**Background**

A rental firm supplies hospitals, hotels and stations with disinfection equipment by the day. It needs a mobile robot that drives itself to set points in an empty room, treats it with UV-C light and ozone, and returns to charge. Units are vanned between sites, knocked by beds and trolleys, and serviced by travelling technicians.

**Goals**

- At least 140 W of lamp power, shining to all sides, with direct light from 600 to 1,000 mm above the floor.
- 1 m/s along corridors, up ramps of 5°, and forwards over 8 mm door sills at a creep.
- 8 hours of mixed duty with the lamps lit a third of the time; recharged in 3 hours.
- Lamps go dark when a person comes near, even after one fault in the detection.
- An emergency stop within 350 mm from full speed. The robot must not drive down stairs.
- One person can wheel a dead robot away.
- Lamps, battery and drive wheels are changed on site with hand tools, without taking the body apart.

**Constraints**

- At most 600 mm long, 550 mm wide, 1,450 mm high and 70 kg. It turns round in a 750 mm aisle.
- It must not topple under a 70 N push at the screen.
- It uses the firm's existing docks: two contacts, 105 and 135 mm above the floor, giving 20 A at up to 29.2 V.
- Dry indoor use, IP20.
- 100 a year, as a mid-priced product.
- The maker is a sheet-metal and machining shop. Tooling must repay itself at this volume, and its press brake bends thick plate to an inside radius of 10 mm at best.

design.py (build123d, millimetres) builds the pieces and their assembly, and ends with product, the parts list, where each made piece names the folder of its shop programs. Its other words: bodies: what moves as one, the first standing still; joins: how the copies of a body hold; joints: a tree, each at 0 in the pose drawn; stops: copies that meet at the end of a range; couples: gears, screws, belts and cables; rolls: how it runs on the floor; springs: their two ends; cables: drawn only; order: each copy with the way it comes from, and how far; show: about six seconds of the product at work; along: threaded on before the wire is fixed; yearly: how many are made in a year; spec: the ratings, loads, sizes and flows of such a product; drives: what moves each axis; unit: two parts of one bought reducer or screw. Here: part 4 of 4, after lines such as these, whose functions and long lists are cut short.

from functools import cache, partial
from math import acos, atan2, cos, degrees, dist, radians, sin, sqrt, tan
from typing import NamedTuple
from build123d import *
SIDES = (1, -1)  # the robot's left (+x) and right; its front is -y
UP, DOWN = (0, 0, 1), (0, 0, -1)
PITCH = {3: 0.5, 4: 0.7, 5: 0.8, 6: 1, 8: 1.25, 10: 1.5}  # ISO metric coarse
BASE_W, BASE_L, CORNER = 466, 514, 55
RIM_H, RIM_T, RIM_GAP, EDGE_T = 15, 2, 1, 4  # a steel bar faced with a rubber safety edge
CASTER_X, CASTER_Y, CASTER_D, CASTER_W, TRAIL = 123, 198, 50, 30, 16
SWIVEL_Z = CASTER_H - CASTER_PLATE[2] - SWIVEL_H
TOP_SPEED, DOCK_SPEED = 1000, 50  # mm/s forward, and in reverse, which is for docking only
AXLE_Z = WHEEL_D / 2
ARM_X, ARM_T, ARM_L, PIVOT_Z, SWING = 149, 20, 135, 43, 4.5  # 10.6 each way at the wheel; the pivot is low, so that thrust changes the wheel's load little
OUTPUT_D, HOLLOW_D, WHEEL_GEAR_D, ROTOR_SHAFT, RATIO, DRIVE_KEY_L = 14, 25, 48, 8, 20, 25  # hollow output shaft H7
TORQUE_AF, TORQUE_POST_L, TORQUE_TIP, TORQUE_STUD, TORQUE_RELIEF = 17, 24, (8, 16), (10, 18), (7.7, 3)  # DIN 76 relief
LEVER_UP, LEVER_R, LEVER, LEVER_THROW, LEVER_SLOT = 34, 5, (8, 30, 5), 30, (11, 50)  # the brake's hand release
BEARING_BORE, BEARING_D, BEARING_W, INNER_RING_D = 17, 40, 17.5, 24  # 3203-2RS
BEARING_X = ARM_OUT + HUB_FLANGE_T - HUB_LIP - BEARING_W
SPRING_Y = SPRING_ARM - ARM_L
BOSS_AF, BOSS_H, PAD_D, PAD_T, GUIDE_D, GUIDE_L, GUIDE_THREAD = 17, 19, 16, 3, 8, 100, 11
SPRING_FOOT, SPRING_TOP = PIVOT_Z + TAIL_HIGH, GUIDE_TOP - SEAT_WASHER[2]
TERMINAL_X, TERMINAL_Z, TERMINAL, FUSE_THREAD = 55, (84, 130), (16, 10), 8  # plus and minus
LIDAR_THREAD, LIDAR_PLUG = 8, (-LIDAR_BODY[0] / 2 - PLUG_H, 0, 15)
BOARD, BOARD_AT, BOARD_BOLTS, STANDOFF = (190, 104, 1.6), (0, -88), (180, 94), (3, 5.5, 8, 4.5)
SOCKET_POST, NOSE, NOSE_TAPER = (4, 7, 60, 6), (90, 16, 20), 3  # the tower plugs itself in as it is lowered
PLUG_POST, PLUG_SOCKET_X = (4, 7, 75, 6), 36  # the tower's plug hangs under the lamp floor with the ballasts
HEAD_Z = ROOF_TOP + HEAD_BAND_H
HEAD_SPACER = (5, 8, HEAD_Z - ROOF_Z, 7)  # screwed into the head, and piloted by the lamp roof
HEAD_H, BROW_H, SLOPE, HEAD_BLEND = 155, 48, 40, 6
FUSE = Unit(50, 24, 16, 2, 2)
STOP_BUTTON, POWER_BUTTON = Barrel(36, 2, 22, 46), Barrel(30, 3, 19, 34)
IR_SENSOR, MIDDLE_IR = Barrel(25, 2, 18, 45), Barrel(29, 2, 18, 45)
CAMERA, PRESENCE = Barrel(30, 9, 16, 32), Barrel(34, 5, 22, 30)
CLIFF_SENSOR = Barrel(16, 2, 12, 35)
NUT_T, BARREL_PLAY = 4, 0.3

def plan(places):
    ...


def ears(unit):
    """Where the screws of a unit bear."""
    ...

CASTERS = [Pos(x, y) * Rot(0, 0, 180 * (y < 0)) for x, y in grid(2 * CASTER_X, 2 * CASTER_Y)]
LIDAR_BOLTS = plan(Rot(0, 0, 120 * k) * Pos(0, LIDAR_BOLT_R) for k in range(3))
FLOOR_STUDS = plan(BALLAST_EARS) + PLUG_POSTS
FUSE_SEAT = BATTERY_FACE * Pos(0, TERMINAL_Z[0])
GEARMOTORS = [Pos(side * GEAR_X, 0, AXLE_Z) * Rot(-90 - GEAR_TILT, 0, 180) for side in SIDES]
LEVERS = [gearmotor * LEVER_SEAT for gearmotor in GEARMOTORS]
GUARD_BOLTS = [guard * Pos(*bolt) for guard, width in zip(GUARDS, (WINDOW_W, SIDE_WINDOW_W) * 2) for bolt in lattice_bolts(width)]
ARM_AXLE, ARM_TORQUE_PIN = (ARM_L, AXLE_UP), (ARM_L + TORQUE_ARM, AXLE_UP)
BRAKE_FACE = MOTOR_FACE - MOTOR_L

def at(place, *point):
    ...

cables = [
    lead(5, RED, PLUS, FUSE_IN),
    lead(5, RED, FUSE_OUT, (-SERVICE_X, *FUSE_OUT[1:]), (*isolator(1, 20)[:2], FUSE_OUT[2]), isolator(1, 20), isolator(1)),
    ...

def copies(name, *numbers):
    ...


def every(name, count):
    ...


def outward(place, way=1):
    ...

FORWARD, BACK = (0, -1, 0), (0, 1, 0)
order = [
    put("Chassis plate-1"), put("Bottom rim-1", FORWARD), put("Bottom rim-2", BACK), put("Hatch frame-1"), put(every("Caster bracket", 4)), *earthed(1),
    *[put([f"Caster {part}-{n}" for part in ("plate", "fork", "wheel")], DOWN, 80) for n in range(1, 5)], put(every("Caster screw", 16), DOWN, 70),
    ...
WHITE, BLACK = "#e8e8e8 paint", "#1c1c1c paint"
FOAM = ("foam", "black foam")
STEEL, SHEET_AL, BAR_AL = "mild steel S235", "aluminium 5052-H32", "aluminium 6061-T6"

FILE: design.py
MADE = {
    "Chassis plate": (STEEL, "#3a3a3a paint"), "Bottom rim": (STEEL, "#3a3a3a paint"), "Caster bracket": (STEEL, "#3a3a3a paint"), "Hatch frame": (STEEL, "#3a3a3a paint"),
    "Pivot clevis": (BAR_AL, "aluminium"), "Pivot pin": ("stainless steel 303", "stainless steel"), "Swing arm": (BAR_AL, "aluminium"),
    "Hub": ("free-cutting steel 11SMnPb30", "blackened steel"), "Wheel shaft": ("steel C45", "blackened steel"),
    "Torque pin": ("free-cutting steel 11SMnPb30", "blackened steel"),
    "Wheel rim": (BAR_AL, BLACK),
    "Tyre": ("rubber", "black rubber"),
    "Suspension spring": ("spring steel", "blackened steel"), "Bump sleeve": ("TPU", "black rubber"), "Droop pad": ("rubber EPDM", "black rubber"),
    "Spring boss": ("free-cutting steel 11SMnPb30", "zinc steel"), "Lower pillar": (BAR_AL, "black anodised aluminium"),
    "Upper pillar": (BAR_AL, "aluminium"), "Slot pillar": (BAR_AL, "aluminium"),
    "Battery runner": ("aluminium 6063-T6", "aluminium"), "Battery strap": (SHEET_AL, "aluminium"), "Lidar bracket": (SHEET_AL, "aluminium"), "Cliff bracket": (SHEET_AL, "aluminium"),
    "Lower shell": ("steel DC01", WHITE), "Dust screen": FOAM, "Strap pad": FOAM, "Cover gasket": FOAM, "Screen pad": FOAM,
    "Charging panel": ("acetal (POM)", "#101010 plastic"), "Charging strip": ("copper", "nickel"),
    "Slot floor": ("ABS", "#141414 plastic"), "Slot wall": ("ABS", "#141414 plastic"), "Base band": ("ABS", "#141414 plastic"),
    "Deck": (SHEET_AL, BLACK), "Controller board": ("FR4", "green plastic"), "Shell seat": (SHEET_AL, "aluminium"),
    "Upper shell": ("ABS V0", WHITE), "Tower shell": ("steel DC01", WHITE), "Foot flange": (STEEL, WHITE), "Floor hoop": (STEEL, WHITE), "Roof hoop": (STEEL, WHITE),
    "Lamp floor": (SHEET_AL, "aluminium"), "Lamp roof": (SHEET_AL, "aluminium"), "Reflector column": ("aluminium 6063-T6", "aluminium"), "Lamp riser": ("aluminium 6063-T6", "#fbfcff paint"),
    "Window guard": (SHEET_AL, "aluminium"), "Side guard": (SHEET_AL, "aluminium"),
    "Head band": ("rubber EPDM", "black rubber"), "Head shell": ("ABS V0", WHITE), "Head frame": ("ABS", "white plastic"), "Speaker ring": ("ABS", "#141414 plastic"),
    "Screen cradle": ("ABS", "#141414 plastic"), "Screen bezel": ("ABS", "#f2f2f2 plastic"), "Rear panel": ("ABS", "#d2d2d2 plastic"),
}
STANDARD = {
    "ISO7380 M3x6": ("Board screw",), "ISO7380 M3x8": ("Speaker screw", "Riser screw"), "ISO7380 M3x12": ("Levelling screw", "Bezel screw", "Holder screw"), "ISO7380 M3x16": ("Rear panel screw",),
    "ISO7380 M4x6": ("Frame screw", "Lidar bracket screw", "Lamp floor screw", "Lamp roof screw", "Guard screw"),
    "ISO7380 M4x8": ("Shell screw", "Unit screw", "Driver screw", "Fuse screw", "Socket screw", "Cliff bracket screw", "Router screw"), "ISO7380 M4x10": ("Radar screw",),
    "ISO7380 M4x12": ("Panel screw", "Column screw"), "ISO7380 M4x16": ("Liner screw",), "ISO7380 M4x20": ("Slot wall screw",),
    "ISO7380 M5x12": ("Head screw",), "ISO7380 M5x16": ("Clevis screw",), "ISO7380 M6x8": ("Caster screw", "Strap screw"), "ISO7380 M6x10": ("Boss screw",),
    "ISO7380 M6x16": ("Pillar screw", "Runner screw", "Slot floor screw", "Tower screw"), "ISO7380 M8x16": ("Lower pillar screw", "Deck screw"),
    "ISO10642 M6x16": ("Upper pillar screw",), "ISO4762 M4x35": ("Fan screw",), "ISO10642 M5x20": ("Hub screw",), "ISO4762 M6x12": ("Wheel screw",), "ISO4762 M6x16": ("Battery screw",),
    "ISO2338 5x12": ("Dowel",), "DIN6799 9": ("Pivot clip",), "DIN6799 12": ("Drive clip",), "ISO4032 M4": ("Strip nut", "Lug nut", "Floor nut"), "STUD M4x25": ("Strip stud",), "STUD M4x10": ("Earth stud", "Floor stud"),
    "INSERT M5x8": ("Head insert",), "CLINCH M4": ("Shell nut", "Guard nut"),
}


def thread(male, d, start, end, pitch=None):
    return {"male": male, "d": d, "pitch": pitch or PITCH[d], "from": list(start), "to": list(end)}


def bought(name, grams, finish="black plastic", **more):
    return {"bought": name, "grams": grams, "finish": finish, **more}


def barrel_pieces(piece, name, grams, finish, barrel, nut=True):
    body = {piece: bought(name, grams, finish, threads=[thread(True, barrel.thread, (0, 0, 0), (0, 0, -barrel.length), 1)])}
    ring = bought(f"panel nut M{barrel.thread}x1", 5, "zinc steel", threads=[thread(False, barrel.thread, (0, 0, 0), (0, 0, NUT_T), 1)])
    return body | ({piece + " nut": ring} if nut else {})


def standoff(metal, grams, d, af, length, stud):
    return bought(f"{metal} standoff M{d} x {length}, male-female", grams, metal, threads=[thread(True, d, (0, 0, 0), (0, 0, -stud)), thread(False, d, (0, 0, length), (0, 0, 1.5))])


def shoulder_screw(length, grams):
    return bought(f"shoulder screw ISO 7379 8 x {length} M6", grams, "blackened steel", threads=[thread(True, 6, (0, 0, -length), (0, 0, -length - GUIDE_THREAD))])


GEARMOTOR = "DC servo gearmotor 24 V 100 W 3000 rpm with 20:1 bevel-planetary reducer, hollow shaft 14, 0.32 N m holding brake with latching hand release, and 2500-line encoder"
BEARING = "double-row angular contact ball bearing 3203-2RS, 17 x 40 x 17.5"
CASTER = "swivel plate caster, polyurethane wheel 50 x 30, 60 kg"
WIFI = "Wi-Fi router 12 V 6 W with PoE port and two antennas"
pieces = {
    **{name: {"folder": name.lower().replace(" ", "_"), "material": material, "finish": finish} for name, (material, finish) in MADE.items()},
    **{name: {"bought": size} for size, names in STANDARD.items() for name in names},
    "Reducer case": bought(GEARMOTOR, 850, "aluminium"), "Reducer output": bought(GEARMOTOR, 330, "steel"),
    "Motor stator": bought(GEARMOTOR, 650, BLACK), "Motor rotor": bought(GEARMOTOR, 300, "steel"),
    "Holding brake": bought(GEARMOTOR, 300, "zinc steel"), "Brake lever": bought(GEARMOTOR, 12, "#141414 paint"), "Encoder": bought(GEARMOTOR, 50),
    "Torque bush": bought("rubber bush 8 x 14 x 10, with two collars", 2, "black rubber", material="rubber NBR"),
    "Bearing outer ring": bought(BEARING, 66, "steel"), "Bearing inner ring": bought(BEARING, 30, "steel"),
    "Caster plate": bought(CASTER, 75, "zinc steel"), "Caster fork": bought(CASTER, 80, "blackened steel"), "Caster wheel": bought(CASTER, 65, "#b5141c plastic"),
    "Pivot bush": bought("flanged polymer plain bush 12 x 14 x 10", 1, "grey plastic", material="acetal (POM)"),
    "Hub circlip": bought("internal circlip DIN 472 40 x 1.75", 5, "blackened steel", material="spring steel", flexible=True),
    "Shaft circlip": bought("external circlip DIN 471 17 x 1", 1, "blackened steel", material="spring steel", flexible=True),
    "Drive key": bought("parallel key DIN 6885 A 5 x 5 x 25", 5, "steel", material="steel C45"),
    "Shoulder screw": shoulder_screw(GUIDE_L, 47),
    "Bump washer": bought("small washer ISO 7092 M8", 1.5, "zinc steel"),
    "Slot floor washer": bought("large washer ISO 7093 M6", 3, "blackened steel"),
    "Spring washer": bought("large washer ISO 7093 M8", 6, "zinc steel"),
    "Battery": bought("LiFePO4 battery pack 25.6 V 40 Ah with protection circuit (BMS), thermistor and shrouded push-on terminals", 9000, "#27486e paint",
                      threads=[thread(False, 4, at(FUSE_SEAT, x, y, 0), at(FUSE_SEAT, x, y, -FUSE_THREAD)) for x, y in plan(ears(FUSE))]),
    "Isolator": bought("rocker battery isolator 80 V DC 50 A, flush", 70, "#101010 plastic", material="PA6"),
    "Safety edge": bought("pressure-sensitive safety edge 15 x 4, self-adhesive, 5 V, with 8k2 end resistor", 140, "#3a3a3a rubber", material="rubber EPDM"),
    **barrel_pieces("Cliff sensor", "time-of-flight cliff sensor M12, 5 V, 20 to 800 mm, 10 ms; its open collector conducts while it sees floor at the taught range", 15, "black plastic", CLIFF_SENSOR),
    "Main fuse": bought("MIDI fuse 40 A 58 V in its holder", 45, "red plastic", material="PA6"),
    "Servo driver": bought("DC servo driver 24 V 10 A, 20 A peak, CANopen, with separate logic supply, quick-stop input, two safe-torque-off inputs and brake output", 260, "dark grey paint"),
    "Sonar grommet": bought("rubber grommet 15.5 x 19", 1, "#484848 rubber", material="rubber EPDM"),
    "Ultrasonic sensor": bought("ultrasonic range sensor 40 kHz 5 V, sender and receiver", 22, "#484848 plastic"),
    **barrel_pieces("Stop button", "emergency stop button 22 mm, latching, stroke 3, twist to release, two opening contacts 24 V 5 A", 45, "#aecaa8 plastic", STOP_BUTTON),
    "Levelling pad": bought("laminated aluminium shim washer 3.2 x 10 x 4", 0.8, "aluminium"),
    "Lidar": bought("laser scanner 270 degrees 905 nm 20 m, USB 5 V 2.5 W", 230, "#141414 plastic", threads=[thread(False, 3, (x, y, 0), (x, y, LIDAR_THREAD)) for x, y in LIDAR_BOLTS]),
    "Deck grommet": bought("rubber grommet 45 x 50", 5, "black rubber", material="rubber EPDM"),
    "Cable tie": bought("cable tie 140 x 3.6", 0.5, material="PA6"),
    "Lead bushing": bought("snap bushing for a 9.5 hole", 0.3, "white plastic", material="PA6"),
    "Harness bushing": bought("snap bushing for a 20 hole", 0.6, "white plastic", material="PA6"),
    "Charge lug": bought("crimp ring terminal M4, 6 mm2, bent at a right angle", 2, "tin", material="copper"),
    "Earth lug": bought("crimp ring terminal M4, 2.5 mm2, bent at a right angle", 2, "tin", material="copper"),
    "Earth washer": bought("toothed washer DIN 6797 M4", 0.2, "zinc steel"),
    "Computer": bought("fanless navigation computer 12 V 15 W", 600, "aluminium"),
    "Gyro": bought("gyro module, USB 5 V 0.3 W", 25, "#c06a1e paint"),
    "Converter": bought("DC-DC converter 24 V to 12 V 5 A", 170, "aluminium"),
    "Distribution block": bought("single-pole distribution block 63 A", 60, "grey plastic", material="PA6"),
    "Fuse block": bought("four-way panel-mount blade fuse block 32 V 100 A with fuses of 25, 15, 25 and 5 A", 80, material="PA6"),
    "Charge diode": bought("ideal-diode charge module 60 V 50 A with input sense lead", 80, "aluminium"),
    "Contactor": bought("two-pole DC contactor 40 A with mirror contact, coil 24 V 2 W, wide-range version for 20 to 30 V", 90),
    "Safety relay": bought("two-channel safety relay 24 V 3 W for stop button and 8k2 edge, with feedback loop, two instant contacts and two that open after 0.8 s, wide-range version for 20 to 30 V", 190, "yellow plastic"),
    "Tower plug": bought("polarised blind-mate drawer connector, plug: 48 V 15 A power, signal, Ethernet and USB contacts", 70, material="PBT-GF30"),
    "Tower socket": bought("polarised blind-mate drawer connector, floating socket: 48 V 15 A power, signal, Ethernet and USB contacts", 90, material="PBT-GF30"),
    "Fan": bought("fan 60 x 25, 24 V 2 W, wide-range version for 20 to 30 V", 55), "Fan guard": bought("wire finger guard 60 x 60", 9, "chrome"),
    "Board standoff": standoff("brass", 2, *STANDOFF), "Socket post": standoff("brass", 17, *SOCKET_POST), "Plug post": standoff("brass", 22, *PLUG_POST),
    "Ballast": bought("potted electronic ballast 24 V DC with soft start, for two 20 W tubes", 160, "white paint"),
    **barrel_pieces("Infrared sensor", "infrared obstacle sensor M18, 5 V", 25, "#484848 plastic", IR_SENSOR),
    **barrel_pieces("Middle infrared sensor", "long-range infrared obstacle sensor M18, 5 V", 28, "#484848 plastic", MIDDLE_IR, nut=False),
    "Foot holder": bought("screw-on lamp holder G13 250 V 2 A, height 12", 12, "white plastic", material="PBT-GF30"),
    "Top holder": bought("snap-in lamp holder G13 250 V 2 A, height 35, sprung to take up 3 mm each way", 20, "#b4b4ac plastic", material="PBT-GF30"),
    "UV lamp": bought("germicidal UV-C and ozone lamp G20T10, quartz tube 32.5 x 590, G13, 20 W", 130, "#fbfcff plastic", material="glass"),
    "Head spacer": standoff("brass", 5, *HEAD_SPACER),
    "Touchscreen": bought("9-inch touchscreen module with audio output, USB-C 6 W", 380, "#555555 plastic"),
    **barrel_pieces("Camera", "panel-mount dome camera, PoE 2 W", 35, "chrome", CAMERA),
    **barrel_pieces("Power button", "latching push-button switch 19 mm, 36 V 5 A", 30, "#8e2a35 plastic", POWER_BUTTON),
    **barrel_pieces("Presence sensor", "360 degree infrared presence sensor 24 V with opening relay contact and test input, wide-range version for 20 to 30 V", 25, "#dcdcdc plastic", PRESENCE),
    "Presence radar": bought("24 GHz presence radar 24 V 0.5 W, 120 x 120 degrees, 6 m, with opening relay contact and test input, wide-range version for 20 to 30 V", 12),
    "Speaker": bought("loudspeaker 57 mm 8 ohm 3 W", 60),
    "Router": bought(WIFI, 160, "dark grey plastic"), "Antenna": bought(WIFI, 10),
}
pieces["Torque pin"]["threads"] = [thread(True, TORQUE_STUD[0], (0, 0, -TORQUE_RELIEF[1]), (0, 0, -TORQUE_STUD[1]))]
pieces["Swing arm"]["threads"] = [thread(False, TORQUE_STUD[0], (*ARM_TORQUE_PIN, ARM_T / 2), (*ARM_TORQUE_PIN, -ARM_T / 2))]


def joined(kind, names, to):
    return [[name, to if isinstance(to, str) else to[k % len(to)], kind] for k, name in enumerate(names)]


joins = [
    *joined("weld", [*every("Bottom rim", 2), *every("Caster bracket", 4), "Hatch frame-1"], "Chassis plate-1"), ["Bottom rim-1", "Bottom rim-2", "weld"],  # MIG; the rim is stitched from below
    *joined("weld", ["Foot flange-1", "Floor hoop-1", "Roof hoop-1"], "Tower shell-1"),  # TIG, from inside
    *joined("press", every("Dowel", 4), "Chassis plate-1"),
    *joined("press", every("Pivot bush", 4), every("Swing arm", 2)),
    *joined("press", every("Bearing outer ring", 2), every("Hub", 2)),
    *joined("press", every("Bearing inner ring", 2), every("Wheel shaft", 2)),
    *joined("overmould", every("Tyre", 2), every("Wheel rim", 2)),  # on a bonding primer
    *joined("press", every("Bump sleeve", 2), every("Shoulder screw", 2)),
    *joined("press", every("Earth stud", 4), ["Chassis plate-1", "Lower shell-1", "Foot flange-1", "Lamp floor-1"]),  # clinched
    *joined("press", every("Shell nut", 6), "Lower shell-1"),
    *joined("press", every("Guard nut", len(GUARD_BOLTS)), "Tower shell-1"),
    *joined("press", every("Floor stud", len(FLOOR_STUDS)), "Lamp floor-1"),  # clinched
    *joined("press", every("Strip stud", 4), copies("Charging strip", 1, 1, 2, 2)),  # clinched
    *joined("snap", every("Sonar grommet", 4), copies("Ultrasonic sensor", 1, 1, 2, 2)),
    *joined("press", every("Head insert", 4), "Head frame-1"),  # knurled, and melted in with a hot tip
    *joined("snap", [*copies("Lead bushing", *range(5, 17)), "Harness bushing-1"], "Lamp floor-1"),
    *joined("snap", [*every("Lead bushing", 4), "Harness bushing-2"], "Lamp roof-1"),
    *joined("snap", every("Top holder", 8), "Lamp roof-1"),
    *joined("tie", every("Cable tie", 4), copies("Lower pillar", 5, 6)),
    *joined("glue", every("Bump washer", 2), every("Bump sleeve", 2)), *joined("glue", every("Bottom rim", 2), "Safety edge-1"),
    ["Dust screen-1", "Deck-1", "glue"], ["Head band-1", "Head frame-1", "glue"], *joined("glue", every("Strap pad", 2), "Battery strap-1"),  # contact adhesive
    *joined("glue", ["Head frame-1", "Screen cradle-1", "Speaker ring-1"], "Head shell-1"),  # solvent cement
]

DRIVES = list(enumerate(zip(("left", "right"), SIDES), 1))
CASTER_NAMES = ("front left", "front right", "rear left", "rear right")
X_AXIS = (1, 0, 0)
bodies, joints = {"frame": []}, []
for n, (name, side) in DRIVES:
    four = range(4 * n - 3, 4 * n + 1)
    bodies[f"{name} arm"] = [
        *[f"{piece}-{n}" for piece in ("Swing arm", "Reducer case", "Motor stator", "Holding brake", "Encoder", "Torque bush", "Torque pin", "Hub", "Hub circlip", "Bearing outer ring")],
        *copies("Pivot bush", n, n + 2), *copies("Hub screw", *four)]
    bodies[f"{name} wheel"] = [
        *[f"{piece}-{n}" for piece in ("Wheel shaft", "Bearing inner ring", "Shaft circlip", "Reducer output", "Drive key", "Drive clip", "Wheel rim", "Tyre")], *copies("Wheel screw", *four)]
    bodies[f"{name} rotor"], bodies[f"{name} lever"] = [f"Motor rotor-{n}"], [f"Brake lever-{n}"]
    joints += [
        {"name": f"{name} suspension", "type": "hinge", "on": "frame", "moves": f"{name} arm", "at": (side * ARM_X, -ARM_L, PIVOT_Z), "axis": X_AXIS, "range": [-SWING, SWING]},
        {"name": f"{name} wheel", "type": "hinge", "on": f"{name} arm", "moves": f"{name} wheel", "at": (side * (BEARING_X + BEARING_W / 2), 0, AXLE_Z), "axis": X_AXIS},
        {"name": f"{name} rotor", "type": "hinge", "on": f"{name} arm", "moves": f"{name} rotor", "at": at(GEARMOTORS[n - 1], 0, 0, BRAKE_FACE), "axis": outward(GEARMOTORS[n - 1])},
        {"name": f"{name} brake release", "type": "hinge", "on": f"{name} arm", "moves": f"{name} lever", "at": at(LEVERS[n - 1], 0, 0, 0), "axis": X_AXIS,
         "range": [0, LEVER_THROW], "holds_by": [f"Brake lever-{n}", f"Holding brake-{n}"]},
    ]
for n, (name, caster) in enumerate(zip(CASTER_NAMES, CASTERS), 1):
    bodies[f"{name} fork"], bodies[f"{name} caster"] = [f"Caster fork-{n}"], [f"Caster wheel-{n}"]
    joints += [
        {"name": f"{name} swivel", "type": "hinge", "on": "frame", "moves": f"{name} fork", "at": list((caster * Pos(0, 0, SWIVEL_Z)).position), "axis": UP},
        {"name": f"{name} caster", "type": "hinge", "on": f"{name} fork", "moves": f"{name} caster", "at": list((caster * Pos(0, TRAIL, CASTER_D / 2)).position), "axis": X_AXIS},
    ]

product = {
    "name": "UV-C disinfection robot",
    "yearly": 100,
    "pieces": pieces,
    "bodies": bodies,
    "joins": joins,
    "joints": joints,
    "stops": [{"joint": f"{name} suspension", "at": angle, "between": [f"Swing arm-{n}", f"{stop}-{n}"]} for n, (name, _) in DRIVES for angle, stop in ((-SWING, "Droop pad"), (SWING, "Bump washer"))],
    "springs": [{"copy": f"Suspension spring-{n}", "from": ["frame", (side * ARM_X, SPRING_Y, SPRING_TOP)], "to": [f"{name} arm", (side * ARM_X, SPRING_Y, SPRING_FOOT)]} for n, (name, side) in DRIVES],
    "couples": [{"follows": f"{name} rotor", "drive": f"{name} wheel", "ratio": RATIO, "between": [f"Motor rotor-{n}", f"Reducer output-{n}"], "unit": True} for n, (name, _) in DRIVES],
    # 0.32 N m rated and 0.64 N m peak at the motor, times 20 at 94 %; the drivers hold it to 1 m/s of its 1.18. Speeding up at 0.5 m/s2 on a ramp of 5 degrees asks 3.5 N m.
    # A quick stop from 1 m/s takes 300 mm with 50 ms of delay, inside the cliff sensors' 410. Within 400 of what the lidar sees the robot slows, to docking speed at 100;
    # from that it stops in 3 mm, inside the safety edge's 4. It turns on the spot to leave a dead end, and backs only onto its dock.
    "drives": [{"joint": f"{name} wheel", "by": [f"Motor stator-{n}", f"Motor rotor-{n}"], "rated": 6, "peak": 12, "speed": round(degrees(TOP_SPEED / AXLE_Z)), "brake": True} for n, (name, _) in DRIVES],
    "rolls": {"along": FORWARD, "wheels": [[f"{name} wheel", f"Tyre-{n}"] for n, (name, _) in DRIVES] + [[f"{name} caster", f"Caster wheel-{n}"] for n, name in enumerate(CASTER_NAMES, 1)]},
    "cables": cables,
    "order": order,
    "show": [
        {"move": {"front left swivel": 180, "front right swivel": 180}, "seconds": 0.4},
        {"move": {"roll": 350, "left suspension": SWING, "right suspension": SWING}, "seconds": 0.9},
        {"move": {"roll": 700, "left suspension": 0, "right suspension": 0}, "seconds": 0.9},
        {"light": True, "seconds": 1.6},
        {"light": False, "move": {"roll": 1000}, "seconds": 1},
        {"move": {"front left swivel": 0, "front right swivel": 0, "rear left swivel": 180, "rear right swivel": 180}, "seconds": 0.4},
        {"move": {"roll": 1000 - DOCK_SPEED}, "seconds": 1, "steady": True},
    ],
    "spec": {"size": [BASE_L + 2 * (RIM_GAP + RIM_T + EDGE_T), BASE_W + 2 * (RIM_GAP + RIM_T + EDGE_T), HEAD_Z + HEAD_H], "grams": 61000, "volts": 25.6, "watts": 120, "ip": 20, "run_hours": 8},
}
